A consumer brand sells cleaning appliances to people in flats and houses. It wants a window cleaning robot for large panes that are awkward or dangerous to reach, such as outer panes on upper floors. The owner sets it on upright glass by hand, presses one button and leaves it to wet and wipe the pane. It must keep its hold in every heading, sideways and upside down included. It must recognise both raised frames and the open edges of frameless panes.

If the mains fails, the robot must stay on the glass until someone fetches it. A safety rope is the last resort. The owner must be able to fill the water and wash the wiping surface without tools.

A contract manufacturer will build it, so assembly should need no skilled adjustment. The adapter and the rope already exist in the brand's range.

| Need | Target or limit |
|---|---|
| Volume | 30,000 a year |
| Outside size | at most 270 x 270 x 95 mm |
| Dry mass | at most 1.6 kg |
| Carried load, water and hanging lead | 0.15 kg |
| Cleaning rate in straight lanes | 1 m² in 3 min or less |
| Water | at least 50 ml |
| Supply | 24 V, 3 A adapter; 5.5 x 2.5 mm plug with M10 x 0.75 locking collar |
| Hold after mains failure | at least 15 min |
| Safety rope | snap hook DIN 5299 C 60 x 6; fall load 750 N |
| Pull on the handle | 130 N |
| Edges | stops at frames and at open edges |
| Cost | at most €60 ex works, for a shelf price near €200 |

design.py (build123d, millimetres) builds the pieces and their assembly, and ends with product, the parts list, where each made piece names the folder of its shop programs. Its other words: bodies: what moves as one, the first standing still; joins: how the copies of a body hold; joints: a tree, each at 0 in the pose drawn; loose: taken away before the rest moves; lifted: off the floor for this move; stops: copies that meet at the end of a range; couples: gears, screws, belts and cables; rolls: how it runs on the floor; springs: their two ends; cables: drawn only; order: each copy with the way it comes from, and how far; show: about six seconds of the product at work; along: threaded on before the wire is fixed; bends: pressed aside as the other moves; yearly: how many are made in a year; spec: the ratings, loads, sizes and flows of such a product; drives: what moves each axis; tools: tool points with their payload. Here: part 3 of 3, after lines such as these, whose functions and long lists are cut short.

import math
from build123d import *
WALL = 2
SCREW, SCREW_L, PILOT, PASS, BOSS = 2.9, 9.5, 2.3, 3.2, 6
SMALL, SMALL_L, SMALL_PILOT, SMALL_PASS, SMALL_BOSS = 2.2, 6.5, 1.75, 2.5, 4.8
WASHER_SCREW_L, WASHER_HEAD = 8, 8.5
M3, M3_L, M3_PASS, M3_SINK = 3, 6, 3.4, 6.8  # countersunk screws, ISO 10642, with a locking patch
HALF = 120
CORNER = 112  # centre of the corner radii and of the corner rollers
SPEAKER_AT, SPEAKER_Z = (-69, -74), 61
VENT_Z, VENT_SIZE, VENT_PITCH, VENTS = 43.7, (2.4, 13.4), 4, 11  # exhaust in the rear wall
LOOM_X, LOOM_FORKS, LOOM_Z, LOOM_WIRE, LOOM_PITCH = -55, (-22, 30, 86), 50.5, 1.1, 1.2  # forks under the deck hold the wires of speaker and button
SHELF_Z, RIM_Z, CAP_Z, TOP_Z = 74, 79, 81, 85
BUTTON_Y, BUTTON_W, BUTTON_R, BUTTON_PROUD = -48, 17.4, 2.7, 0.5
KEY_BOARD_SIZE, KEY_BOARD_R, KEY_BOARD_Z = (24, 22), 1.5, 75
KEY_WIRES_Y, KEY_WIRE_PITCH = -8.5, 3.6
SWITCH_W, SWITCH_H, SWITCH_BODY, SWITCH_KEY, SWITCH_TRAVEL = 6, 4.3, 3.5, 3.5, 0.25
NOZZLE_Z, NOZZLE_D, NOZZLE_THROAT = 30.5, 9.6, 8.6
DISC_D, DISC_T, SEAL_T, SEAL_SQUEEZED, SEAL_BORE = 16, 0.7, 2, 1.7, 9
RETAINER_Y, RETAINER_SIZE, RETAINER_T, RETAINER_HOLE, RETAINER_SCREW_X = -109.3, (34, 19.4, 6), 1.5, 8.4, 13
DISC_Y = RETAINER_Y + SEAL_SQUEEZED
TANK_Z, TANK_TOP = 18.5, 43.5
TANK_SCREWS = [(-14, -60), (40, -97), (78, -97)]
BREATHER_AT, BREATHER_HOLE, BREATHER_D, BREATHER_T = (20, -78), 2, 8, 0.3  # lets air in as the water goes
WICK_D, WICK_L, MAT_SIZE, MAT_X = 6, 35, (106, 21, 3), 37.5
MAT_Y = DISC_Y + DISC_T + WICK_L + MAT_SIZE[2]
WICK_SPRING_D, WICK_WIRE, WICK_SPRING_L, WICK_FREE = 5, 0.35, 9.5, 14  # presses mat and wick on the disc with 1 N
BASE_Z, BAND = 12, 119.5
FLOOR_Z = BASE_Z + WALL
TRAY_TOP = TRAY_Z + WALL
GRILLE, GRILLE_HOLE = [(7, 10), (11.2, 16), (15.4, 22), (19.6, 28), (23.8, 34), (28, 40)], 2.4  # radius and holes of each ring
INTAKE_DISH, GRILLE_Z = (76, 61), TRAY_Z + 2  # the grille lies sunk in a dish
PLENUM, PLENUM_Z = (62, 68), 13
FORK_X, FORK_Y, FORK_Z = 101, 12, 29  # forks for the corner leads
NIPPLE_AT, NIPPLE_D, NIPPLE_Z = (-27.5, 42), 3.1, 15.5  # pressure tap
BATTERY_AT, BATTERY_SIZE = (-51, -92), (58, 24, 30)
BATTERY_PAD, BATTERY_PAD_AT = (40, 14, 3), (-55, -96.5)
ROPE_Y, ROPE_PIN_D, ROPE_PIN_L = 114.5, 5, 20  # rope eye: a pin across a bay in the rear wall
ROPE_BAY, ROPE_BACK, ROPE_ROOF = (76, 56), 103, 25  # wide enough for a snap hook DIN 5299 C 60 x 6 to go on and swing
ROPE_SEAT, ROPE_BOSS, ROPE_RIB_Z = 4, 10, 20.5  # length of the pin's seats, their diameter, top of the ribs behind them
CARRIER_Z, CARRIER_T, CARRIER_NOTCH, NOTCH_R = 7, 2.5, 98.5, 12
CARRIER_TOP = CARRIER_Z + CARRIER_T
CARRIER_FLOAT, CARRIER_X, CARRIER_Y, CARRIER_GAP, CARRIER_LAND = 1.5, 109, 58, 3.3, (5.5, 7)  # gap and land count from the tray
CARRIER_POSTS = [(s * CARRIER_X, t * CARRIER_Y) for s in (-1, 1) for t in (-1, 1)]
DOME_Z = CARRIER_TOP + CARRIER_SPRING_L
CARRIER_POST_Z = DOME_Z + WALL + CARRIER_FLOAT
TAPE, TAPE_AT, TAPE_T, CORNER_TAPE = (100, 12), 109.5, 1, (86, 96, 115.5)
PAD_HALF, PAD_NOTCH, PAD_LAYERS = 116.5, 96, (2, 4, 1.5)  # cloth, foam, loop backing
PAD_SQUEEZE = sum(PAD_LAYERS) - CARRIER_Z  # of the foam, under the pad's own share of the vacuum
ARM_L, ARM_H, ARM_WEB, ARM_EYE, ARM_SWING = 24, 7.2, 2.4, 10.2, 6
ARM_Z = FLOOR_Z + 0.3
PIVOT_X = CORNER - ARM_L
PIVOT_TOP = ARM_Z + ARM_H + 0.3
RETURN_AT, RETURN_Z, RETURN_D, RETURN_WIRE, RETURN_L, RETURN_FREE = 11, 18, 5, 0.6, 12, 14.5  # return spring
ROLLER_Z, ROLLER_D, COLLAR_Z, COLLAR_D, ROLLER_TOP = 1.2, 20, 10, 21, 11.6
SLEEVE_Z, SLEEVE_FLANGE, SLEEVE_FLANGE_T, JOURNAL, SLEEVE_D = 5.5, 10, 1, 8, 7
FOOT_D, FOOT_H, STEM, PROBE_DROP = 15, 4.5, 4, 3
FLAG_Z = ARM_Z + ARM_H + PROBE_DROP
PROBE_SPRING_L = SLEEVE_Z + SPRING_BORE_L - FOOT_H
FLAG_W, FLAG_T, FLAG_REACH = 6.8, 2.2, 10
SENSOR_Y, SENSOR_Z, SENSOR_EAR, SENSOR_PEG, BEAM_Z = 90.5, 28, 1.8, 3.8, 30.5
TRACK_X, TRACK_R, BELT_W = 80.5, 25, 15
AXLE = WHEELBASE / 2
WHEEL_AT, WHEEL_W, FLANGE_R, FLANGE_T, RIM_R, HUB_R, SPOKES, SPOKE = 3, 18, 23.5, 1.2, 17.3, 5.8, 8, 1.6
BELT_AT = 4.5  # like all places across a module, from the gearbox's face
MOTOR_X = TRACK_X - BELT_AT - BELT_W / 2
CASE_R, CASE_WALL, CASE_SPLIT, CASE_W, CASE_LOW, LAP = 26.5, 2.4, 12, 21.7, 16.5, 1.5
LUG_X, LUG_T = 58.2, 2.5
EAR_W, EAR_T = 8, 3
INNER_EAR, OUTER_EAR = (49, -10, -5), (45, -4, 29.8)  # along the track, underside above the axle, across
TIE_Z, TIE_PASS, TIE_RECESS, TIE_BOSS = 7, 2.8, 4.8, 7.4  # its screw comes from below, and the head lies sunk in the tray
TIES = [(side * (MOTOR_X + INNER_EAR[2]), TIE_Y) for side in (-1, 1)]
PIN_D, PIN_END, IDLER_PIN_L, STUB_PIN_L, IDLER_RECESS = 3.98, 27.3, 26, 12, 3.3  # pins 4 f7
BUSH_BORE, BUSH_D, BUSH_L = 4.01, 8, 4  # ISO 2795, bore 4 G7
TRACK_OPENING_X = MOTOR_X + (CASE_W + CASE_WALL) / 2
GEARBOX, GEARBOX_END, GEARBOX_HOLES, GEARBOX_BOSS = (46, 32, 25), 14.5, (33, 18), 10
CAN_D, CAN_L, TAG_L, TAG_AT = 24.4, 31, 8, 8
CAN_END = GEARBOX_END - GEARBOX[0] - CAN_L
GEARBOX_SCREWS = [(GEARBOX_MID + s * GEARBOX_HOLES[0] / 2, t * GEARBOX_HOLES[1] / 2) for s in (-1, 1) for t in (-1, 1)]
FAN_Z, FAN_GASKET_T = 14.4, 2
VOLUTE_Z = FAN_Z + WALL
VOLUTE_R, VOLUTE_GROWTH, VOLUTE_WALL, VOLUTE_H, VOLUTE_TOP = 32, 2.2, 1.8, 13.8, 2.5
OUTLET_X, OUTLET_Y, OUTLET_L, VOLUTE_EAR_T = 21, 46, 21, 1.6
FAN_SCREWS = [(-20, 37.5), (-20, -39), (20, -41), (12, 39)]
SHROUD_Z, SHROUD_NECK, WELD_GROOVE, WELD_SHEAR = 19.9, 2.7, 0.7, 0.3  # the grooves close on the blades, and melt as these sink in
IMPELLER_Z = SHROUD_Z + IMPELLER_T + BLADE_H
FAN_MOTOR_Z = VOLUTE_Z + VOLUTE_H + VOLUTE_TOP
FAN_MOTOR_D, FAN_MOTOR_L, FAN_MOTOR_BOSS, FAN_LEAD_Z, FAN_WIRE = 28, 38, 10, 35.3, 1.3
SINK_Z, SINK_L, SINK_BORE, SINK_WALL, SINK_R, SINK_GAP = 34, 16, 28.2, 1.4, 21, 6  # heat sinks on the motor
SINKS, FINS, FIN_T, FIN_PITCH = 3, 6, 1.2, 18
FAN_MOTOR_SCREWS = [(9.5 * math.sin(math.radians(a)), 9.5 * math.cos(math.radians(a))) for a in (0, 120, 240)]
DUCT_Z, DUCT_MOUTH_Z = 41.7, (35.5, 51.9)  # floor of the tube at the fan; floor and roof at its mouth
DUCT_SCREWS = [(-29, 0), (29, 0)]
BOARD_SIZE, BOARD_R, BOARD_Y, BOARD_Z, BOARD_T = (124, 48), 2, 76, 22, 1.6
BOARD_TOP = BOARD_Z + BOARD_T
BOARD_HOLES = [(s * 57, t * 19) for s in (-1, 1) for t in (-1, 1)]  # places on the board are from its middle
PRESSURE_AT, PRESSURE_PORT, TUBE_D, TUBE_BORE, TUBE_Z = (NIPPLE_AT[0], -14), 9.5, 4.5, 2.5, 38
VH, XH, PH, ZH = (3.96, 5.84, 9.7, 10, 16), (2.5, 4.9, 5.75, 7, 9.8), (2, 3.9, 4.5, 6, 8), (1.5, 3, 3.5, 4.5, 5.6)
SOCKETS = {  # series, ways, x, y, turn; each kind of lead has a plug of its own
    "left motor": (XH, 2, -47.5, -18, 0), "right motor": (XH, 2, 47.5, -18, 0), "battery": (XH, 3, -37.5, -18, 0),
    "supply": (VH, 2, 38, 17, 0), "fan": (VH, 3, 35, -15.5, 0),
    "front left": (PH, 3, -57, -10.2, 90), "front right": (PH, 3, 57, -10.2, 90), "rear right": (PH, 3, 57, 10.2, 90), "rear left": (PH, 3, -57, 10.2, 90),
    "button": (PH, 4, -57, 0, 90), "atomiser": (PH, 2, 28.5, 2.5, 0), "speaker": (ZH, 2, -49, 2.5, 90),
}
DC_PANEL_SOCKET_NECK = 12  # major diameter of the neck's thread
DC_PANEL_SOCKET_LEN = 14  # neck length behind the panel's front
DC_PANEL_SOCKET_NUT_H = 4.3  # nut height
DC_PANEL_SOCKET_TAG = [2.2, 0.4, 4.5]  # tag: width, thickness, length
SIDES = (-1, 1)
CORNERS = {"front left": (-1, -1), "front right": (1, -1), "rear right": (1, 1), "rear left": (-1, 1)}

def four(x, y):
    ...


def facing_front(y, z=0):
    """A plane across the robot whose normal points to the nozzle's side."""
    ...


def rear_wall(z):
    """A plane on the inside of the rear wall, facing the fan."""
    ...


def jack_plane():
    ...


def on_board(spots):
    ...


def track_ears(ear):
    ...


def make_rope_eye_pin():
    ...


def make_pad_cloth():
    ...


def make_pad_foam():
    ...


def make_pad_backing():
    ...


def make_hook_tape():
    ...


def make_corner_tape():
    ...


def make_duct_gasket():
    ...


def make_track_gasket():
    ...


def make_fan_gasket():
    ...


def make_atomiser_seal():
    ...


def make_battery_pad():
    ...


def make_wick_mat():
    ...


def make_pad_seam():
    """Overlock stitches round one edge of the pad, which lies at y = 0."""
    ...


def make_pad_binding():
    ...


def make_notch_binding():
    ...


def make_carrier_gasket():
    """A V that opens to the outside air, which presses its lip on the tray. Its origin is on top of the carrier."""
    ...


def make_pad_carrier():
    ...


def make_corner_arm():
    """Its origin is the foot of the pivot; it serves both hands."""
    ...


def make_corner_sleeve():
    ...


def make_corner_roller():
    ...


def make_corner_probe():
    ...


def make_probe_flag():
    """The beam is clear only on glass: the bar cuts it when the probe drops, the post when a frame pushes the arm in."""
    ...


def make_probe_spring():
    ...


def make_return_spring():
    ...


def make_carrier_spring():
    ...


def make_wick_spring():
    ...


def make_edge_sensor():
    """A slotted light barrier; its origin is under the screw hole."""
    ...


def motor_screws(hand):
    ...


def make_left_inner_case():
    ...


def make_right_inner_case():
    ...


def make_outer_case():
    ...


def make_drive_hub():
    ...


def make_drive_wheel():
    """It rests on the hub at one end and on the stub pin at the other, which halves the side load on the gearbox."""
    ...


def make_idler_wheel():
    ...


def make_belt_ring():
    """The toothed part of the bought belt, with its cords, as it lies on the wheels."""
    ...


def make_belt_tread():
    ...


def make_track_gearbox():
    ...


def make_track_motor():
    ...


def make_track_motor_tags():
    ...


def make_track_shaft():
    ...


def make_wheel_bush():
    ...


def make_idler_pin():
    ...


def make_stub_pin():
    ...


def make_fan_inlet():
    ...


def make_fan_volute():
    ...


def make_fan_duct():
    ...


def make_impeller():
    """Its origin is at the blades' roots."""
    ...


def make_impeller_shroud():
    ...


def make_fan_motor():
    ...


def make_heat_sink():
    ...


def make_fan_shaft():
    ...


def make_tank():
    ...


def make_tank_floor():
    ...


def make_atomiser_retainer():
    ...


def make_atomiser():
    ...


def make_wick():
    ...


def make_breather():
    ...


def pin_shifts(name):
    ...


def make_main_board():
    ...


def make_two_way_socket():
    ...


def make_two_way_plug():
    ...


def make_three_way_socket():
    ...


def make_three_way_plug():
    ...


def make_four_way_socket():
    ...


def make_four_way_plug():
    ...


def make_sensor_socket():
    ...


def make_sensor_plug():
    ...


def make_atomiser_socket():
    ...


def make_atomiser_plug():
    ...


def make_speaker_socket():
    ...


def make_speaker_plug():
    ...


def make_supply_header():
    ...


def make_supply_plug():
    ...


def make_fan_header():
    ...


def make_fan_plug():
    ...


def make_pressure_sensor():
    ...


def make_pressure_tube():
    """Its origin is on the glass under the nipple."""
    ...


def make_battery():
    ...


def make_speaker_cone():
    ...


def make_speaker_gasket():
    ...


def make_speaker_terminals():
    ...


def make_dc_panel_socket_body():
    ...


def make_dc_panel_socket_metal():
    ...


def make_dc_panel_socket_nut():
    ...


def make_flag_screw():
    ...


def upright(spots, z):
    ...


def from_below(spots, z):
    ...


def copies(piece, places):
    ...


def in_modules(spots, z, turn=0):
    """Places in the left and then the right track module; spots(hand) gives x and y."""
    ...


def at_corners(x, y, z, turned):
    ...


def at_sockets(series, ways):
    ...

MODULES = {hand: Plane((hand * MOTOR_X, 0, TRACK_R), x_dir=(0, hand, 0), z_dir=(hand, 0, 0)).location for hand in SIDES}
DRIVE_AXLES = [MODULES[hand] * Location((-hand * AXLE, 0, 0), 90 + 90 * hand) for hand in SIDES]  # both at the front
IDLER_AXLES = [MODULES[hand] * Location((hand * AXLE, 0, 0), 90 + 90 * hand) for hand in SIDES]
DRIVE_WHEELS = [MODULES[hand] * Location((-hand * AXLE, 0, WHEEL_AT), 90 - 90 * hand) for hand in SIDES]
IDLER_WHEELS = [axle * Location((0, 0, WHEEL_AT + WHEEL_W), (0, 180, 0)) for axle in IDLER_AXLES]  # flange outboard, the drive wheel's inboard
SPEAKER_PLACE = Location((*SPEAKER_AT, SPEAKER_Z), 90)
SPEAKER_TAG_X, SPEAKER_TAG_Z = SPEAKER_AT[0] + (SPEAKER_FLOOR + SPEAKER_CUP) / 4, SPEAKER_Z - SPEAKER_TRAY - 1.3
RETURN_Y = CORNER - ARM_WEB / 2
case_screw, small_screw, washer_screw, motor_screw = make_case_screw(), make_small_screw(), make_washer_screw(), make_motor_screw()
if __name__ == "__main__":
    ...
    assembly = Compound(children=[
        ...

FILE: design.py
        SPEAKER_PLACE * make_speaker_cone(),  # Speaker cone-1
        SPEAKER_PLACE * make_speaker_gasket(),  # Speaker gasket-1
        SPEAKER_PLACE * make_speaker_terminals(),  # Speaker terminals-1
        jack_plane().location * make_dc_panel_socket_body(),  # Supply socket-1
        jack_plane().location * make_dc_panel_socket_metal(),  # Supply contacts-1
        jack_plane().location * make_dc_panel_socket_nut(),  # Supply nut-1
        Pos(0, ROPE_Y, BASE_Z) * make_rope_eye_pin(),  # Rope eye pin-1
        Pos(0, 0, CARRIER_Z) * make_pad_carrier(),  # Pad carrier-1
        Pos(0, 0, CARRIER_TOP) * make_carrier_gasket(),  # Carrier gasket-1
        *copies(make_carrier_spring(), upright(CARRIER_POSTS, CARRIER_TOP)),  # Carrier spring
        *copies(washer_screw, upright(CARRIER_POSTS, CARRIER_POST_Z)),  # Carrier screw
        *copies(make_hook_tape(), [Rot(0, 0, 90 * k) * Pos(0, TAPE_AT, CARRIER_Z) for k in range(4)]),  # Hook tape
        *copies(make_corner_tape(), [Location((0, 0, CARRIER_Z), 90 * k) for k in range(4)]),  # Corner tape
        make_pad_cloth(),  # Pad cloth-1
        Pos(0, 0, PAD_LAYERS[0] - PAD_SQUEEZE / 2) * make_pad_foam(),  # Pad foam-1
        Pos(0, 0, CARRIER_Z - PAD_LAYERS[2]) * make_pad_backing(),  # Pad backing-1
        *copies(make_pad_seam(), [Rot(0, 0, 90 * k) * Pos(0, -PAD_HALF, CARRIER_Z / 2) for k in range(4)]),  # Pad seam
        Pos(0, 0, CARRIER_Z / 2) * make_pad_binding(),  # Pad binding-1
        *copies(make_notch_binding(), [Location((0, 0, CARRIER_Z / 2), 90 * k) for k in range(4)]),  # Notch binding
        *copies(make_corner_arm(), at_corners(PIVOT_X, CORNER, ARM_Z, lambda s, t: s < 0)),  # Corner arm
        *copies(washer_screw, upright(four(PIVOT_X, CORNER), PIVOT_TOP)),  # Pivot screw
        *copies(make_return_spring(), [Location((s * (PIVOT_X + RETURN_AT), t * RETURN_Y, RETURN_Z), (90 * t, 0, 0)) for s, t in CORNERS.values()]),  # Return spring
        *copies(make_corner_sleeve(), upright(four(CORNER, CORNER), SLEEVE_Z)),  # Corner sleeve
        *copies(make_corner_roller(), upright(four(CORNER, CORNER), ROLLER_Z)),  # Corner roller
        *copies(make_corner_probe(), upright(four(CORNER, CORNER), 0)),  # Corner probe
        *copies(make_probe_spring(), upright(four(CORNER, CORNER), FOOT_H)),  # Probe spring
        *copies(make_probe_flag(), at_corners(CORNER, CORNER, FLAG_Z, lambda s, t: t < 0)),  # Probe flag
        *copies(make_flag_screw(), upright(four(CORNER, CORNER), FLAG_Z + FLAG_T)),  # Flag screw
        *copies(make_edge_sensor(), at_corners(CORNER, SENSOR_Y, SENSOR_Z, lambda s, t: t < 0)),  # Edge sensor
        *copies(small_screw, upright(four(CORNER, SENSOR_Y), SENSOR_Z + SENSOR_EAR)),  # Sensor screw
        MODULES[-1] * make_left_inner_case(),  # Left inner case-1
        MODULES[1] * make_right_inner_case(),  # Right inner case-1
        *copies(make_outer_case(), MODULES.values()),  # Outer case
        *copies(case_screw, in_modules(lambda hand: [(-LUG_X, 0), (LUG_X, 0)], CASE_SPLIT + LUG_T)),  # Lug screw
        *copies(make_track_gearbox(), DRIVE_AXLES),  # Track gearbox
        *copies(make_track_motor(), DRIVE_AXLES),  # Track motor
        *copies(make_track_motor_tags(), DRIVE_AXLES),  # Track motor tags
        *copies(make_track_shaft(), [wheel * Pos(0, 0, -WHEEL_AT) for wheel in DRIVE_WHEELS]),  # Track shaft
        *copies(motor_screw, in_modules(motor_screws, CASE_WALL)),  # Gearbox screw
        *copies(make_drive_wheel(), DRIVE_WHEELS),  # Drive wheel
        *copies(make_drive_hub(), DRIVE_WHEELS),  # Drive hub
        *copies(make_idler_wheel(), IDLER_WHEELS),  # Idler wheel
        *copies(make_wheel_bush(), [wheel * Pos(0, 0, z) for z in (0, WHEEL_W - IDLER_RECESS - BUSH_L) for wheel in IDLER_WHEELS]),  # Wheel bush
        *copies(make_idler_pin(), [axle * Pos(0, 0, PIN_END - IDLER_PIN_L) for axle in IDLER_AXLES]),  # Idler pin
        *copies(make_stub_pin(), [axle * Pos(0, 0, PIN_END - STUB_PIN_L) for axle in DRIVE_AXLES]),  # Stub pin
        *copies(make_belt_ring(), [module * Pos(0, 0, BELT_AT) for module in MODULES.values()]),  # Belt ring
        *copies(make_belt_tread(), [module * Pos(0, 0, BELT_AT) for module in MODULES.values()]),  # Belt tread

        *copies(make_track_gasket(), upright([(side * TRACK_OPENING_X, 0) for side in SIDES], TRAY_TOP)),  # Track gasket
        *copies(case_screw, [Pos(x, y, top + EAR_T) for spots, top in map(track_ears, (INNER_EAR, OUTER_EAR)) for x, y in spots]),  # Module screw
        *copies(small_screw, from_below(TIES, TIE_Z)),  # Tray screw
        Pos(0, 0, PLENUM_Z) * make_fan_gasket(),  # Fan gasket-1
        Pos(0, 0, FAN_Z) * make_fan_inlet(),  # Fan inlet-1
        Pos(0, 0, VOLUTE_Z) * make_fan_volute(),  # Fan volute-1
        *copies(case_screw, upright(FAN_SCREWS, VOLUTE_Z + VOLUTE_EAR_T)),  # Fan screw
        Pos(0, 0, FAN_MOTOR_Z) * make_fan_motor(),  # Fan motor-1
        Pos(0, 0, FAN_MOTOR_Z) * make_fan_shaft(),  # Fan shaft-1
        *copies(make_heat_sink(), [Location((0, 0, SINK_Z), 360 * k / SINKS - 90) for k in range(SINKS)]),  # Heat sink
        *copies(motor_screw, from_below(FAN_MOTOR_SCREWS, VOLUTE_Z + VOLUTE_H)),  # Fan motor screw
        Pos(0, 0, IMPELLER_Z) * make_impeller(),  # Impeller-1
        Pos(0, 0, SHROUD_Z) * make_impeller_shroud(),  # Impeller shroud-1
        make_fan_duct(),  # Fan duct-1
        *copies(small_screw, upright(DUCT_SCREWS, DUCT_Z)),  # Duct screw
        rear_wall(VENT_Z).location * make_duct_gasket(),  # Duct gasket-1
        make_tank(),  # Tank-1
        make_tank_floor(),  # Tank floor-1
        *copies(small_screw, upright(TANK_SCREWS, TANK_Z + WALL)),  # Tank screw
        facing_front(MAT_Y, TANK_Z + WALL + MAT_SIZE[1] / 2).location * Pos(MAT_X, 0) * make_wick_mat(),  # Wick mat-1
        facing_front(MAT_Y - MAT_SIZE[2], NOZZLE_Z).location * make_wick(),  # Wick-1
        facing_front(MAT_Y + WICK_SPRING_L, NOZZLE_Z).location * make_wick_spring(),  # Wick spring-1
        Pos(*BREATHER_AT, TANK_TOP) * make_breather(),  # Breather-1
        facing_front(DISC_Y, NOZZLE_Z).location * make_atomiser(),  # Atomiser-1
        *copies(make_atomiser_seal(), [facing_front(y, NOZZLE_Z).location for y in (DISC_Y + DISC_T + SEAL_T, DISC_Y)]),  # Atomiser seal
        facing_front(RETAINER_Y, NOZZLE_Z).location * make_atomiser_retainer(),  # Atomiser retainer-1
        *copies(small_screw, [facing_front(RETAINER_Y - RETAINER_T, NOZZLE_Z).location * Pos(side * RETAINER_SCREW_X, 0) for side in SIDES]),  # Retainer screw
        Pos(0, BOARD_Y, BOARD_Z) * make_main_board(),  # Main board-1
        *copies(case_screw, upright(on_board(BOARD_HOLES), BOARD_TOP)),  # Board screw
        *copies(make_two_way_socket(), at_sockets(XH, 2)),  # Two-way socket
        *copies(make_two_way_plug(), at_sockets(XH, 2)),  # Two-way plug
        *copies(make_three_way_socket(), at_sockets(XH, 3)),  # Three-way socket
        *copies(make_three_way_plug(), at_sockets(XH, 3)),  # Three-way plug
        *copies(make_four_way_socket(), at_sockets(PH, 4)),  # Four-way socket
        *copies(make_four_way_plug(), at_sockets(PH, 4)),  # Four-way plug
        *copies(make_sensor_socket(), at_sockets(PH, 3)),  # Sensor socket
        *copies(make_sensor_plug(), at_sockets(PH, 3)),  # Sensor plug
        *copies(make_atomiser_socket(), at_sockets(PH, 2)),  # Atomiser socket
        *copies(make_atomiser_plug(), at_sockets(PH, 2)),  # Atomiser plug
        *copies(make_speaker_socket(), at_sockets(ZH, 2)),  # Speaker socket
        *copies(make_speaker_plug(), at_sockets(ZH, 2)),  # Speaker plug
        *copies(make_supply_header(), at_sockets(VH, 2)),  # Supply header
        *copies(make_supply_plug(), at_sockets(VH, 2)),  # Supply plug
        *copies(make_fan_header(), at_sockets(VH, 3)),  # Fan header
        *copies(make_fan_plug(), at_sockets(VH, 3)),  # Fan plug
        *copies(make_pressure_sensor(), upright(on_board([PRESSURE_AT]), BOARD_TOP)),  # Pressure sensor
        Pos(*NIPPLE_AT) * make_pressure_tube(),  # Pressure tube-1
        Pos(*BATTERY_AT, FLOOR_Z) * make_battery(),  # Battery-1
        Pos(*BATTERY_PAD_AT, FLOOR_Z + BATTERY_SIZE[2]) * make_battery_pad(),  # Battery pad-1
    ])


# The product

UP, DOWN, FRONT, REAR = [0, 0, 1], [0, 0, -1], [0, -1, 0], [0, 1, 0]
HANDS = {"left": -1, "right": 1}
GREY, BLACK, GLOSS, NATURAL = "#787b7c paint", "#17181c plastic", "#0b0c0f plastic", "#e8e6df plastic"
STAINLESS = {"material": "stainless steel 304", "finish": "stainless steel"}
WORM_MOTOR = "worm gear motor 24 V 20 rpm, 0.7 N m, 46 x 32, shaft 6 mm"
BELT = "timing belt HTD 240-5M-15, endless, polyurethane with aramid cords and a soft polyurethane cover 2.4 thick"
FAN_MOTOR = "brushless motor 2838, 18 V 45 W, 21000 rpm, 0.016 N m, sensorless, two ball bearings"
JACK = "DC barrel socket, panel 5.5 x 2.5, M12, locking type with a nose M10 x 0.75, 24 V 5 A"
SPEAKER = "small loudspeaker 36 x 5.5, 8 ohm, 0.5 W"
SWITCH = "tactile switch 6 x 6 x 4.3, surface mount, 1.6 N"


def made(name, material, finish, **more):
    return {name: {"folder": name.lower().replace(" ", "_"), "material": material, "finish": finish, **more}}


def bought(name, what, material, finish, grams, **more):
    return {name: {"bought": what, "material": material, "finish": finish, "grams": grams, **more}}


def connector(kind, header, header_part, plug_part, amps, grams):
    return {**bought(f"{kind} {header}", f"JST header {header_part}, {amps} A", "PA6", NATURAL, grams), **bought(f"{kind} plug", f"JST plug {plug_part}, {amps} A", "PA6", NATURAL, grams)}


def standard(what, *names, **more):
    return {name: {"bought": what, **more} for name in names}


def thread(male, d, pitch, spots, z0, z1):
    return [{"male": male, "d": d, "pitch": pitch, "from": [x, y, z0], "to": [x, y, z1]} for x, y in spots]


def some(name, count, first=1):
    return [f"{name}-{k}" for k in range(first, first + count)]


def put(names, way=None, travel=40, **more):
    return {"put": [names] if isinstance(names, str) else names, **({"from": way, "travel": travel} if way else {}), **more}


def lead(d, colour, *corners):
    """A lead along straight runs between corners, bent at three and a half diameters."""
    points = [Vector(*corner) for corner in corners]
    ways = [(b - a).normalized() for a, b in zip(points, points[1:])]
    through = [(points[0], ways[0])]
    for corner, a, b in zip(points[1:], ways, ways[1:]):
        back = 3.5 * d * math.tan(math.radians(a.get_angle(b)) / 2)
        through += [(corner - a * back, a), (corner + b * back, b)]
    return {"d": d, "finish": f"{colour} plastic", "through": [["body", list(point), list(way)] for point, way in through + [(points[-1], ways[-1])]]}


def into(name, z, shift=0):
    """A lead's last two corners: over its plug, and on it."""
    series, _, x, y, turn = SOCKETS[name]
    x, y = (x, y + shift) if turn else (x + shift, y)
    return (x, BOARD_Y + y, z), (x, BOARD_Y + y, BOARD_TOP + series[4])


def lane(name):
    return SOCKETS[name][2]


def loom(name, d, colours, z, way):
    """A wire to each pin of a plug; way(x) gives the first corners of the wire whose pin lies x from the middle."""
    return [lead(d, colour, *way(x), *into(name, z, x)) for colour, x in zip(colours, pin_shifts(name))]


def deck_wire(name, colour, shift, level, start, join, loop):
    """A wire from the shell: along the forks under the deck, then in a loop that lets the shell stand open behind the chassis."""
    z, rear = LOOM_Z + level * LOOM_PITCH, HALF - 10
    end = into(name, z, shift)
    return lead(LOOM_WIRE, colour, start, *[(x, y, z) for x, y in (start[:2], (LOOM_X, join), (LOOM_X, rear), (loop, rear), (loop, end[0][1]))], *end)


def corner_lead(name):
    s, t = CORNERS[name]
    start, high, low = (s * CORNER, t * (CORNER - FLAG_REACH - 6)), 43, 39
    way = [(s * FORK_X, y, z) for y, z in ((-86, high), (-50, FORK_Z), (20, FORK_Z), (50, low))] if t < 0 else []
    end = into(name, low)
    return lead(2, "grey", (*start, SENSOR_Z + 6), (*start, high), *way, (s * (FORK_X if t < 0 else 90), end[0][1], low), *end)


def motor_leads(side):
    hand = HANDS[side]
    x, y = hand * (MOTOR_X - GEARBOX[2] / 2), TAG_L - CAN_END - AXLE
    return [lead(1.3, "red", (x, y, TRACK_R + TAG_AT), (x, y + 5, TRACK_R + TAG_AT), (x, y + 5, 43), *into(f"{side} motor", 43, hand * XH[0] / 2)),
            lead(1.3, "black", (x, y, TRACK_R - TAG_AT), (x, y + 5, TRACK_R - TAG_AT), (x - hand * 8, y + 4, 46), *into(f"{side} motor", 46, -hand * XH[0] / 2))]


def supply_lead(colour, tag, shift, high):
    """Its loop lets the shell stand open behind the chassis."""
    start = jack_plane().from_local_coords((0, -tag, -DC_PANEL_SOCKET_LEN - DC_PANEL_SOCKET_TAG[2]))
    end = into("supply", high, shift)
    front, back, side = start.Y - 29, end[0][1] - 13, start.X + 28
    return lead(1.8, colour, start, (start.X, front, start.Z), (side, front, high - 3), (side, back, high), (end[0][0], back, high), *end)


def fan_wire(x):
    across, turn = x * (FAN_WIRE + 0.1) / VH[0], OUTLET_Y + 3.5 - x * (FAN_WIRE + 0.2) / VH[0]
    return [(across, FAN_MOTOR_D / 2 + 1.5, FAN_LEAD_Z), (across, turn, FAN_LEAD_Z), (lane("fan") + x, turn, FAN_LEAD_Z), (lane("fan") + x, turn, 46)]


def corner_joints(k, name):
    s, t = CORNERS[name]
    return [{"name": f"{name} arm", "type": "hinge", "on": "body", "moves": f"{name} arm", "at": [s * PIVOT_X, t * CORNER, RETURN_Z], "axis": [0, 0, -s * t], "range": [0, ARM_SWING]},
            {"name": f"{name} roller", "type": "hinge", "on": f"{name} arm", "moves": f"{name} roller", "at": [s * CORNER, t * CORNER, COLLAR_Z], "axis": UP},
            {"name": f"{name} probe", "type": "slide", "on": f"{name} arm", "moves": f"{name} probe", "at": [s * CORNER, t * CORNER, RETURN_Z], "axis": DOWN,
             "range": [FOOT_H - SLEEVE_Z, PROBE_DROP], "lifted": True}]  # in use the probe drops past the pane's edge, and the robot stays on the glass


def module_steps(k, side):
    out = [HANDS[side], 0, 0]
    back = [-HANDS[side], 0, 0]
    return [{"group": f"{side} idler", "steps": [put(f"Idler wheel-{k}"), put(f"Wheel bush-{k}", out, 10), put(f"Wheel bush-{k + 2}", back, 12)]},
            {"group": f"{side} outer case", "steps": [put(f"Outer case-{k}"), put(f"Stub pin-{k}", back, 20)]},
            {"group": f"{side} module", "steps": [
                put(f"{side.title()} inner case-1"),
                put([f"Track gearbox-{k}", f"Track motor-{k}", f"Track motor tags-{k}", f"Track shaft-{k}"], back, 25),
                put(some("Gearbox screw", 4, 4 * k - 3), out, 20), put(f"Idler pin-{k}", out, 20),
                put(f"Drive hub-{k}", out, 20), put(f"Drive wheel-{k}", out, 20), put([f"Belt ring-{k}", f"Belt tread-{k}"], out, 30), put([f"@{side} idler"], out, 30),
                put([f"@{side} outer case"], out, 25), put(some("Lug screw", 2, 2 * k - 1), out, 25)]},
            put(f"Track gasket-{k}", UP, 60), put([f"@{side} module"], UP, 60)]


def corner_steps(k, name):
    t = CORNERS[name][1]
    return [{"group": f"{name} arm", "steps": [put(f"Corner arm-{k}"), put(f"Return spring-{k}", [0, -t, 0], 10)]}, put([f"@{name} arm"], UP, 50), put(f"Pivot screw-{k}", UP),
            {"group": f"{name} roller", "steps": [put(f"Corner sleeve-{k}"), put(f"Corner roller-{k}", UP, 25)]}, put([f"@{name} roller"], DOWN, 25),
            {"group": f"{name} probe", "steps": [put(f"Corner probe-{k}"), put(f"Probe spring-{k}", UP, 25)]}, put([f"@{name} probe"], DOWN, 30),
            put(f"Probe flag-{k}", UP), put(f"Flag screw-{k}", UP)]


NUMBERED_CORNERS, NUMBERED_HANDS = list(enumerate(CORNERS, 1)), list(enumerate(HANDS, 1))
SHELL_PLUGS = ["Four-way plug-1", "Speaker plug-1", "Supply plug-1"]
CHASSIS_PLUGS = some("Two-way plug", 2) + some("Sensor plug", 4) + ["Three-way plug-1", "Atomiser plug-1", "Fan plug-1"]
PLUG_NAMES = SHELL_PLUGS + CHASSIS_PLUGS
SOCKET_NAMES = [name.replace("plug", "header" if name.startswith(("Supply", "Fan")) else "socket") for name in PLUG_NAMES]
PAD_EDGES = some("Pad seam", 4) + some("Notch binding", 4) + ["Pad binding-1"]
PAD_SHEETS = ["Pad cloth-1", "Pad foam-1", "Pad backing-1"]
TAPES = some("Hook tape", 4) + some("Corner tape", 4)

product = {
    "name": "Window cleaning robot",
    "yearly": 30000,
    "pieces": {
        **made("Chassis", "PC-ABS", BLACK), **made("Shell", "ABS", GREY), **made("Filler plug", "TPU", "#8e9190 plastic"), **made("Nozzle panel", "ABS", GLOSS),
        **made("Handle well", "ABS", GLOSS), **made("Handle rim", "ABS", GLOSS), **made("Handle cap", "ABS", GREY), **made("Power button", "PC", "#646766 plastic"),
        **made("Pad carrier", "ABS", BLACK), **made("Carrier gasket", "rubber EPDM", "black rubber"), **made("Carrier spring", "stainless steel 304", "stainless steel"),
        **made("Hook tape", "fabric", "black fabric"), **made("Corner tape", "fabric", "black fabric"),
        **made("Pad cloth", "fabric", "#b9bbba fabric"), **made("Pad foam", "foam", "#b9bbba foam"), **made("Pad backing", "fabric", "#b9bbba fabric"),
        **made("Corner arm", "acetal (POM)", BLACK), **made("Corner roller", "acetal (POM)", BLACK), **made("Corner probe", "acetal (POM)", BLACK), **made("Probe flag", "acetal (POM)", BLACK),
        **made("Corner sleeve", "brass C360", "brass"), **made("Return spring", "stainless steel 304", "stainless steel"), **made("Probe spring", "stainless steel 304", "stainless steel"),
        **made("Left inner case", "ABS", BLACK), **made("Right inner case", "ABS", BLACK), **made("Outer case", "ABS", BLACK), **made("Track gasket", "foam", "black foam"),
        **made("Drive hub", "sintered stainless steel", "stainless steel"), **made("Drive wheel", "acetal (POM)", NATURAL), **made("Idler wheel", "acetal (POM)", NATURAL),
        **made("Fan gasket", "foam", "black foam"), **made("Fan inlet", "PC-ABS", BLACK), **made("Fan volute", "PC-ABS", BLACK), **made("Fan duct", "PC-ABS", BLACK), **made("Duct gasket", "foam", "black foam"),
        **made("Impeller", "PA6-GF30", NATURAL), **made("Impeller shroud", "PA6-GF30", NATURAL), **made("Heat sink", "aluminium 6063-T6", "black anodised"),
        **made("Tank", "ABS", "#cfe0e6 plastic"), **made("Tank floor", "ABS", "#cfe0e6 plastic"), **made("Wick mat", "felt", "white felt"), **made("Neck gasket", "foam", "black foam"),
        **made("Atomiser seal", "silicone", "white rubber"), **made("Atomiser retainer", "stainless steel 304", "stainless steel"), **made("Battery pad", "foam", "black foam"),
        **made("Wick spring", "stainless steel 304", "stainless steel"), **made("Main board", "FR4", "green"), **made("Button board", "FR4", "green"),
        **bought("Track gearbox", WORM_MOTOR, "zinc alloy", "zinc alloy", 95, threads=thread(False, M3, 0.5, GEARBOX_SCREWS, 0, -5)),
        **bought("Track motor", WORM_MOTOR, "nickel steel", "nickel", 52), **bought("Track motor tags", WORM_MOTOR, "brass", "brass", 0.22),
        **bought("Track shaft", WORM_MOTOR, "steel", "steel", 8.6),
        **bought("Belt ring", BELT, "TPU", "#d9d6c8 rubber", 10, flexible=True), **bought("Belt tread", BELT, "TPU", "#55585a rubber", 10.5),
        **bought("Idler pin", f"ground shaft 4 f7 x {IDLER_PIN_L}, stainless", **STAINLESS, grams=2.5), **bought("Stub pin", f"ground shaft 4 f7 x {STUB_PIN_L}, stainless", **STAINLESS, grams=1.2),
        **bought("Rope eye pin", f"hardened dowel pin {ROPE_PIN_D} m6 x {ROPE_PIN_L}, stainless C1, ISO 8734", "hardened stainless steel 420, 50 HRC", "stainless steel", 3.1),
        **bought("Wheel bush", "sintered bronze bush 4 x 8 x 4", "sintered bronze SINT-A50, oil-soaked", "bronze", 1),
        **bought("Fan motor", FAN_MOTOR, "aluminium and steel", "black anodised", 72, threads=thread(False, M3, 0.5, FAN_MOTOR_SCREWS, 0, 4.5)),
        **bought("Fan shaft", FAN_MOTOR, "steel", "steel", 4.7),
        **bought("Edge sensor", "slotted optical switch 3.3 V, gap 5 mm, with screw ear and lead", "PC", "black plastic", 1),
        **bought("Atomiser", "piezo mesh atomiser disc 16 mm, 108 kHz, 1.5 W, with lead", "stainless steel", "stainless steel", 0.6),
        **bought("Wick", "cotton wick rod 6 mm", "cotton felt", "white felt", 0.3),
        **bought("Breather", "self-adhesive vent patch 8 mm, water-repellent membrane on a polyester backing", "PET", "white plastic", 0.01),
        **bought("Pad seam", "polyester overlock thread", "fabric", "#c9cbca fabric", 0.6),
        **bought("Pad binding", "polyester binding tape", "fabric", "#c9cbca fabric", 1.5), **bought("Notch binding", "polyester binding tape", "fabric", "#c9cbca fabric", 0.1),
        **bought("Battery", "lithium polymer battery pack 4S 14.8 V 650 mAh, with protection board and thermistor", "lithium polymer", "blue plastic", 68),
        **bought("Speaker basket", SPEAKER, "zinc steel", "zinc steel", 8.5), **bought("Speaker cone", SPEAKER, "paper or polyester film", "black", 0.26, flexible=True),
        **bought("Speaker gasket", SPEAKER, "grey board", "grey", 0.15), **bought("Speaker terminals", SPEAKER, "epoxy board with solder pads", "green", 0.057),
        **bought("Supply socket", JACK, "pa6, glass-filled", "black plastic", 2.3, threads=thread(True, DC_PANEL_SOCKET_NECK, 1, [(0, 0)], -DC_PANEL_SOCKET_LEN, 0)),
        **bought("Supply contacts", JACK, "brass, nickel-plated", "nickel", 0.55),
        **bought("Supply nut", JACK, "brass, nickel-plated", "nickel", 2.1, threads=thread(False, DC_PANEL_SOCKET_NECK, 1, [(0, 0)], -WALL - DC_PANEL_SOCKET_NUT_H, -WALL)),
        **bought("Button switch", SWITCH, "pa6", "black plastic", 0.25), **bought("Switch key", SWITCH, "pom", "grey plastic", 0.03),
        **bought("Pressure sensor", "gauge pressure sensor XGZP6859D, -10 kPa, 3.3 V", "PPS", "black plastic", 0.4),
        **bought("Pressure tube", "silicone tube 2.5 x 4.5", "silicone", "clear", 1, tube=TUBE_D),
        **connector("Two-way", "socket", "B2B-XH-A", "XHP-2", 3, 0.3), **connector("Three-way", "socket", "B3B-XH-A", "XHP-3", 3, 0.4),
        **connector("Four-way", "socket", "B4B-PH-K", "PHR-4", 2, 0.25), **connector("Sensor", "socket", "B3B-PH-K", "PHR-3", 2, 0.2),
        **connector("Atomiser", "socket", "B2B-PH-K", "PHR-2", 2, 0.15), **connector("Speaker", "socket", "B2B-ZR", "ZHR-2", 1, 0.1),
        **connector("Supply", "header", "B2P-VH-FB-B", "VHR-2N", 10, 1), **connector("Fan", "header", "B3P-VH-FB-B", "VHR-3N", 10, 1.4),
        **standard(f"TAPPING {SCREW}x{SCREW_L}", "Shell screw", "Well screw", "Cap screw", "Lug screw", "Module screw", "Fan screw", "Board screw"),
        **standard(f"TAPPING {SMALL}x{SMALL_L}", "Button board screw", "Sensor screw", "Tank screw", "Retainer screw", "Duct screw", "Tray screw"),
        **standard("TAPPING 2x6", "Flag screw"), **standard(f"ISO10642 M{M3}x{M3_L}", "Gearbox screw", "Fan motor screw"),
        **standard(f"washer-head tapping screw {SCREW} x {WASHER_SCREW_L}", "Pivot screw", "Carrier screw", material="steel", finish="zinc steel", grams=1,
                   threads=thread(True, SCREW, -1.3, [(0, 0)], 0, -WASHER_SCREW_L)),
    },
    "bodies": {
        "body": ["Chassis-1"],
        **{f"{side} drive wheel": [f"Drive wheel-{k}", f"Drive hub-{k}", f"Track shaft-{k}"] for k, side in NUMBERED_HANDS},
        **{f"{side} idler": [f"Idler wheel-{k}", f"Wheel bush-{k}", f"Wheel bush-{k + 2}"] for k, side in NUMBERED_HANDS},
        "impeller": ["Impeller-1", "Impeller shroud-1", "Fan shaft-1"],
        **{f"{name} arm": [f"Corner arm-{k}", f"Corner sleeve-{k}"] for k, name in NUMBERED_CORNERS},
        **{f"{name} roller": [f"Corner roller-{k}"] for k, name in NUMBERED_CORNERS},
        **{f"{name} probe": [f"Corner probe-{k}", f"Probe flag-{k}", f"Flag screw-{k}"] for k, name in NUMBERED_CORNERS},
        "button": ["Power button-1", "Switch key-1"],
        "carrier": ["Pad carrier-1", "Carrier gasket-1", *some("Carrier screw", 4), *TAPES],
        "pad": PAD_SHEETS + PAD_EDGES,
    },
    "joins": [
        *[[f"Corner sleeve-{k}", f"Corner arm-{k}", "press"] for k, _ in NUMBERED_CORNERS],
        *[join for k, side in NUMBERED_HANDS for join in (
            [f"Drive hub-{k}", f"Track shaft-{k}", "glue"],  # retaining compound; the flat carries the torque
            [f"Wheel bush-{k}", f"Idler wheel-{k}", "press"], [f"Wheel bush-{k + 2}", f"Idler wheel-{k}", "press"],
            [f"Idler pin-{k}", f"{side.title()} inner case-1", "press"], [f"Idler pin-{k}", f"Outer case-{k}", "press"], [f"Stub pin-{k}", f"Outer case-{k}", "press"],
            [f"Track gasket-{k}", "Chassis-1", "glue"])],
        ["Impeller shroud-1", "Impeller-1", "weld"], ["Tank floor-1", "Tank-1", "weld"],  # ultrasonic
        ["Rope eye pin-1", "Chassis-1", "press"], ["Duct gasket-1", "Shell-1", "glue"],
        ["Impeller-1", "Fan shaft-1", "glue"], *[[sink, "Fan motor-1", "glue"] for sink in some("Heat sink", SINKS)], ["Neck gasket-1", "Shell-1", "glue"], ["Breather-1", "Tank-1", "glue"],
        ["Fan gasket-1", "Chassis-1", "glue"], ["Carrier gasket-1", "Pad carrier-1", "glue"], ["Battery pad-1", "Battery-1", "glue"], ["Speaker gasket-1", "Shell-1", "glue"],
        ["Filler plug-1", "Tank-1", "press"],  # its bead holds by friction, and it is pulled out for filling
        ["Pressure tube-1", "Chassis-1", "press"], ["Pressure tube-1", "Pressure sensor-1", "press"],  # stretched over the nipples
        *[[tape, "Pad carrier-1", "glue"] for tape in TAPES],
        ["Pad cloth-1", "Pad foam-1", "sew"], ["Pad backing-1", "Pad foam-1", "sew"], *[[edge, "Pad foam-1", "sew"] for edge in PAD_EDGES],
        *[[part, "Main board-1", "solder"] for part in SOCKET_NAMES + ["Pressure sensor-1"]], ["Button switch-1", "Button board-1", "solder"],
        *[[housing, header, "press"] for housing, header in zip(PLUG_NAMES, SOCKET_NAMES)],  # held by their contacts and locking ramps, and unplugged by hand
    ],
    "joints": [
        *[{"name": f"{side} track", "type": "hinge", "on": "body", "moves": f"{side} drive wheel", "at": [hand * TRACK_X, -AXLE, TRACK_R], "axis": [1, 0, 0]} for side, hand in HANDS.items()],
        *[{"name": f"{side} idler", "type": "hinge", "on": "body", "moves": f"{side} idler", "at": [hand * TRACK_X, AXLE, TRACK_R], "axis": [1, 0, 0]} for side, hand in HANDS.items()],
        {"name": "fan", "type": "hinge", "on": "body", "moves": "impeller", "at": [0, 0, IMPELLER_Z], "axis": UP},
        *[joint for k, name in NUMBERED_CORNERS for joint in corner_joints(k, name)],
        {"name": "button", "type": "slide", "on": "body", "moves": "button", "at": [0, BUTTON_Y, TOP_Z], "axis": DOWN, "range": [0, SWITCH_TRAVEL]},  # it can also lift off the key by its float
        {"name": "carrier", "type": "slide", "on": "body", "moves": "carrier", "at": [0, 0, CARRIER_TOP], "axis": DOWN, "range": [-CARRIER_FLOAT, CARRIER_FLOAT], "lifted": True},
        # the pad's loop backing holds on the hook tapes all through the work, and is only peeled off for washing
        {"name": "pad", "type": "slide", "on": "carrier", "moves": "pad", "at": [0, 0, CARRIER_Z], "axis": DOWN, "range": [0, 15], "loose": True},
    ],
    "stops": [stop for k, name in NUMBERED_CORNERS for stop in (
        {"joint": f"{name} arm", "at": 0, "between": [f"Corner sleeve-{k}", "Chassis-1"]}, {"joint": f"{name} arm", "at": ARM_SWING, "between": [f"Corner sleeve-{k}", "Chassis-1"]},
        {"joint": f"{name} probe", "at": PROBE_DROP, "between": [f"Probe flag-{k}", f"Corner sleeve-{k}"]},
        {"joint": f"{name} probe", "at": FOOT_H - SLEEVE_Z, "between": [f"Corner probe-{k}", f"Corner sleeve-{k}"]})] + [
        {"joint": "carrier", "at": CARRIER_FLOAT, "between": ["Carrier screw-1", "Chassis-1"]}, {"joint": "carrier", "at": -CARRIER_FLOAT, "between": ["Pad carrier-1", "Chassis-1"]}],
    "bends": [["Carrier gasket-1", "Chassis-1"]],
    "couples": [{"follows": f"{side} idler", "drive": f"{side} track", "between": [f"Idler wheel-{k}", f"Drive wheel-{k}"], "belt": f"Belt ring-{k}"} for k, side in NUMBERED_HANDS],
    "springs": [spring for k, (name, (s, t)) in enumerate(CORNERS.items(), 1) for spring in (
        {"copy": f"Return spring-{k}", "from": [f"{name} arm", [s * (PIVOT_X + RETURN_AT), t * RETURN_Y, RETURN_Z]], "to": ["body", [s * (PIVOT_X + RETURN_AT), t * (RETURN_Y - RETURN_L), RETURN_Z]]},
        {"copy": f"Probe spring-{k}", "from": [f"{name} probe", [s * CORNER, t * CORNER, FOOT_H]], "to": [f"{name} arm", [s * CORNER, t * CORNER, FOOT_H + PROBE_SPRING_L]]})] + [
        {"copy": f"Carrier spring-{k}", "from": ["carrier", [x, y, CARRIER_TOP]], "to": ["body", [x, y, DOME_Z]]} for k, (x, y) in enumerate(CARRIER_POSTS, 1)],
    "rolls": {"along": FRONT, "wheels": [[f"{side} track", f"Drive wheel-{k}"] for k, side in NUMBERED_HANDS]},  # the treads run on the glass, not the wheels
    "drives": [
        *[{"joint": f"{side} track", "by": [f"Track gearbox-{k}", f"Track shaft-{k}"], "rated": 0.7, "peak": 1.4, "speed": 96, "brake": False} for k, side in NUMBERED_HANDS],
        {"joint": "fan", "by": ["Fan motor-1", "Fan shaft-1"], "rated": 0.016, "peak": 0.024, "speed": 126000, "brake": False},
    ],
    "tools": [{"on": "Pad cloth-1", "at": [0, -100, 0], "payload_kg": 0.15}],
    # Rails: 24 V 3 A from the adapter, by the screw-locked socket and its lead to a fuse; 14.8 V 2 A from the battery lead to a second fuse; two diodes join them as VM.
    #   5 V 1 A from a converter on VM (amplifier); 3.3 V 0.2 A from a regulator on 5 V (controller, sensors, radio); 0.28 A up to 16.7 V from the charger on 24 V.
    # Fan motor: 2.5 A, 3.75 A at its peak; three-phase bridge for 8 A with a controller of its own, plug for 10 A, three wires. It is wound for 18 V and pulsed down from 24 V,
    #   so that the battery still gives 63% of the vacuum. Fan and battery switch stay on through a reset of the main controller.
    # Track motors: an H-bridge each, which its shunt limits to 0.3 A or 1.4 N m, two wires each.
    # Edge sensors: a controller input and a three-core lead each, on a switched 3.3 V rail by which they are tested; no light means stop.
    # Atomiser: transistor and resonant coil on VM, 1.5 W, two wires. Speaker: amplifier, two wires.
    # Button and its two lamps: four wires. It halts the tracks; the fan stops only on a long press, because the robot hangs by it.
    # The worm gears hold without brakes, and there are no encoders: the gyroscope and the shunts stand in for them.
    "cables": [
        supply_lead("red", 0, -VH[0] / 2, 54), supply_lead("black", 4, VH[0] / 2, 56.5), *motor_leads("left"), *motor_leads("right"), *map(corner_lead, CORNERS),
        *loom("fan", FAN_WIRE, ("yellow", "blue", "black"), 46, fan_wire),
        *loom("battery", 1.4, ("black", "white", "red"), 49.5, lambda x: [(lane("battery") + x, -86, z) for z in (FLOOR_Z + BATTERY_SIZE[2], 49.5)]),
        *loom("atomiser", 0.8, ("red", "black"), 49, lambda x: [*[(x * 0.6, DISC_Y + DISC_T / 2, z) for z in (NOZZLE_Z + DISC_D / 2, 49)], (lane("atomiser") + x, -70, 49)]),
        *[deck_wire("speaker", colour, shift, k, (SPEAKER_TAG_X, SPEAKER_AT[1] + 2 * shift, SPEAKER_TAG_Z), -50, -33) for k, (colour, shift) in enumerate(zip(("red", "black"), pin_shifts("speaker")))],
        *[deck_wire("button", colour, shift, 5 - k, (shift * KEY_WIRE_PITCH / PH[0], BUTTON_Y + KEY_WIRES_Y, KEY_BOARD_Z), -34, -90)
          for k, (colour, shift) in enumerate(zip(("blue", "black", "white", "red"), pin_shifts("button")))],
    ],
    "order": [
        put("Chassis-1"),
        *[step for k, name in NUMBERED_CORNERS for step in corner_steps(k, name)],
        put(some("Edge sensor", 4), UP), put(some("Sensor screw", 4), UP), put("Rope eye pin-1", UP),
        *[step for k, side in NUMBERED_HANDS for step in module_steps(k, side)], put(some("Module screw", 8), UP, 50),
        {"group": "impeller", "steps": [put("Impeller-1"), put("Impeller shroud-1", DOWN, 10)]},
        {"group": "fan", "steps": [put("Fan volute-1"), put(["Fan motor-1", "Fan shaft-1"], UP, 20), put(some("Fan motor screw", 3), DOWN, 25), put(["@impeller"], DOWN, 20),
                                   put(some("Heat sink", SINKS), UP, 40)]},
        put("Fan gasket-1", UP, 50), put("Fan inlet-1", UP, 50), put(["@fan"], UP, 50), put(some("Fan screw", 4), UP, 60),
        {"group": "tank", "steps": [
            put("Tank floor-1"), put("Wick spring-1", UP, 20), put("Wick mat-1", UP, 25), put("Tank-1", UP, 30), put("Breather-1", UP, 10), put("Wick-1", FRONT, 45), put("Atomiser seal-1", FRONT, 10), put("Atomiser-1", FRONT, 10),
            put("Atomiser seal-2", FRONT, 10), put("Atomiser retainer-1", FRONT, 10), put(some("Retainer screw", 2), FRONT, 10)]},
        put(["@tank"], UP, 50), put(some("Tank screw", 3), UP, 50), put("Nozzle panel-1", UP, 45),
        {"group": "main board", "steps": [put("Main board-1"), put(SOCKET_NAMES + ["Pressure sensor-1"], UP, 10)]},
        put(["@main board"], UP, 50), put(some("Board screw", 4), UP, 50), put("Pressure tube-1", UP, 50),
        put("Fan duct-1", UP, 50), put(some("Duct screw", 2), UP), put("Battery-1", UP, 50), put("Battery pad-1", UP, 20), put(CHASSIS_PLUGS, UP),
        {"group": "carrier", "steps": [put("Pad carrier-1"), put("Carrier gasket-1", UP, 20), put(some("Carrier spring", 4), UP, 20), put(TAPES, DOWN, 10)]},
        put(["@carrier"], DOWN, 30), put(some("Carrier screw", 4), UP),
        {"group": "button board", "steps": [put("Button board-1"), put(["Button switch-1", "Switch key-1"], UP, 10)]},
        {"group": "handle", "steps": [
            put("Handle well-1"), put("Handle rim-1", UP, 15), put(["@button board"], UP, 15), put(some("Button board screw", 2), UP, 15),
            put("Power button-1", UP, 15), put("Handle cap-1", UP, 20), put(some("Cap screw", 4), DOWN, 30)]},
        {"group": "shell", "steps": [
            put("Shell-1"), put("Neck gasket-1", DOWN, 45), put("Duct gasket-1", path=[[0, -10, 0], [0, 0, -40]]), put(["@handle"], DOWN, 70), put(some("Well screw", 6), DOWN, 45), put([f"Speaker {part}-1" for part in ("basket", "cone", "gasket", "terminals")], DOWN, 45),
            put(["Supply socket-1", "Supply contacts-1"], list(jack_plane().z_dir), 30), put("Supply nut-1", list(-jack_plane().z_dir), 20)]},
        put(SHELL_PLUGS, UP),  # while the shell stands open behind the chassis
        put(["@shell"], UP, 60), put(some("Shell screw", 4), DOWN, 65), put(some("Tray screw", 2), DOWN, 20),
        {"group": "pad", "steps": [put("Pad foam-1"), put("Pad cloth-1", DOWN, 10), put("Pad backing-1", UP, 10), put(PAD_EDGES, in_place="threaded")]},  # sewn by machine
        put(["@pad"], DOWN, 15), put("Filler plug-1", UP, 15),
    ],
    "show": [
        {"move": {"button": SWITCH_TRAVEL}, "seconds": 0.3},
        {"move": {"button": 0, "fan": 1440}, "seconds": 0.7},
        {"move": {"roll": 100, "fan": 5760}, "seconds": 2.4, "steady": True},
        {"move": {"front left arm": ARM_SWING, "front right arm": ARM_SWING, "fan": 6480}, "seconds": 0.4},
        {"move": {"front left arm": 0, "front right arm": 0, "front left roller": 90, "front right roller": -90, "fan": 7200}, "seconds": 0.4},
        {"move": {"roll": 0, "fan": 11520}, "seconds": 2.4, "steady": True},
    ],
    "spec": {"size": [2 * CORNER + COLLAR_D, 2 * CORNER + COLLAR_D, TOP_Z], "grams": 1300, "volts": 24, "watts": 72,
             "loads": [{"on": "Handle cap-1", "newtons": 130, "way": UP, "at": [0, 0, TOP_Z]},  # pulled off the glass against the vacuum
                       {"on": "Rope eye pin-1", "newtons": 750, "way": REAR, "at": [0, ROPE_Y, (BASE_Z + ROPE_SEAT + ROPE_ROOF) / 2]}],  # a fall into the rope
             "flows": [{"of": "air", "bar": 0.03, "in": [GRILLE[0][0], 0, GRILLE_Z + WALL / 2], "out": [0, HALF - 2, VENT_Z]}]},
}
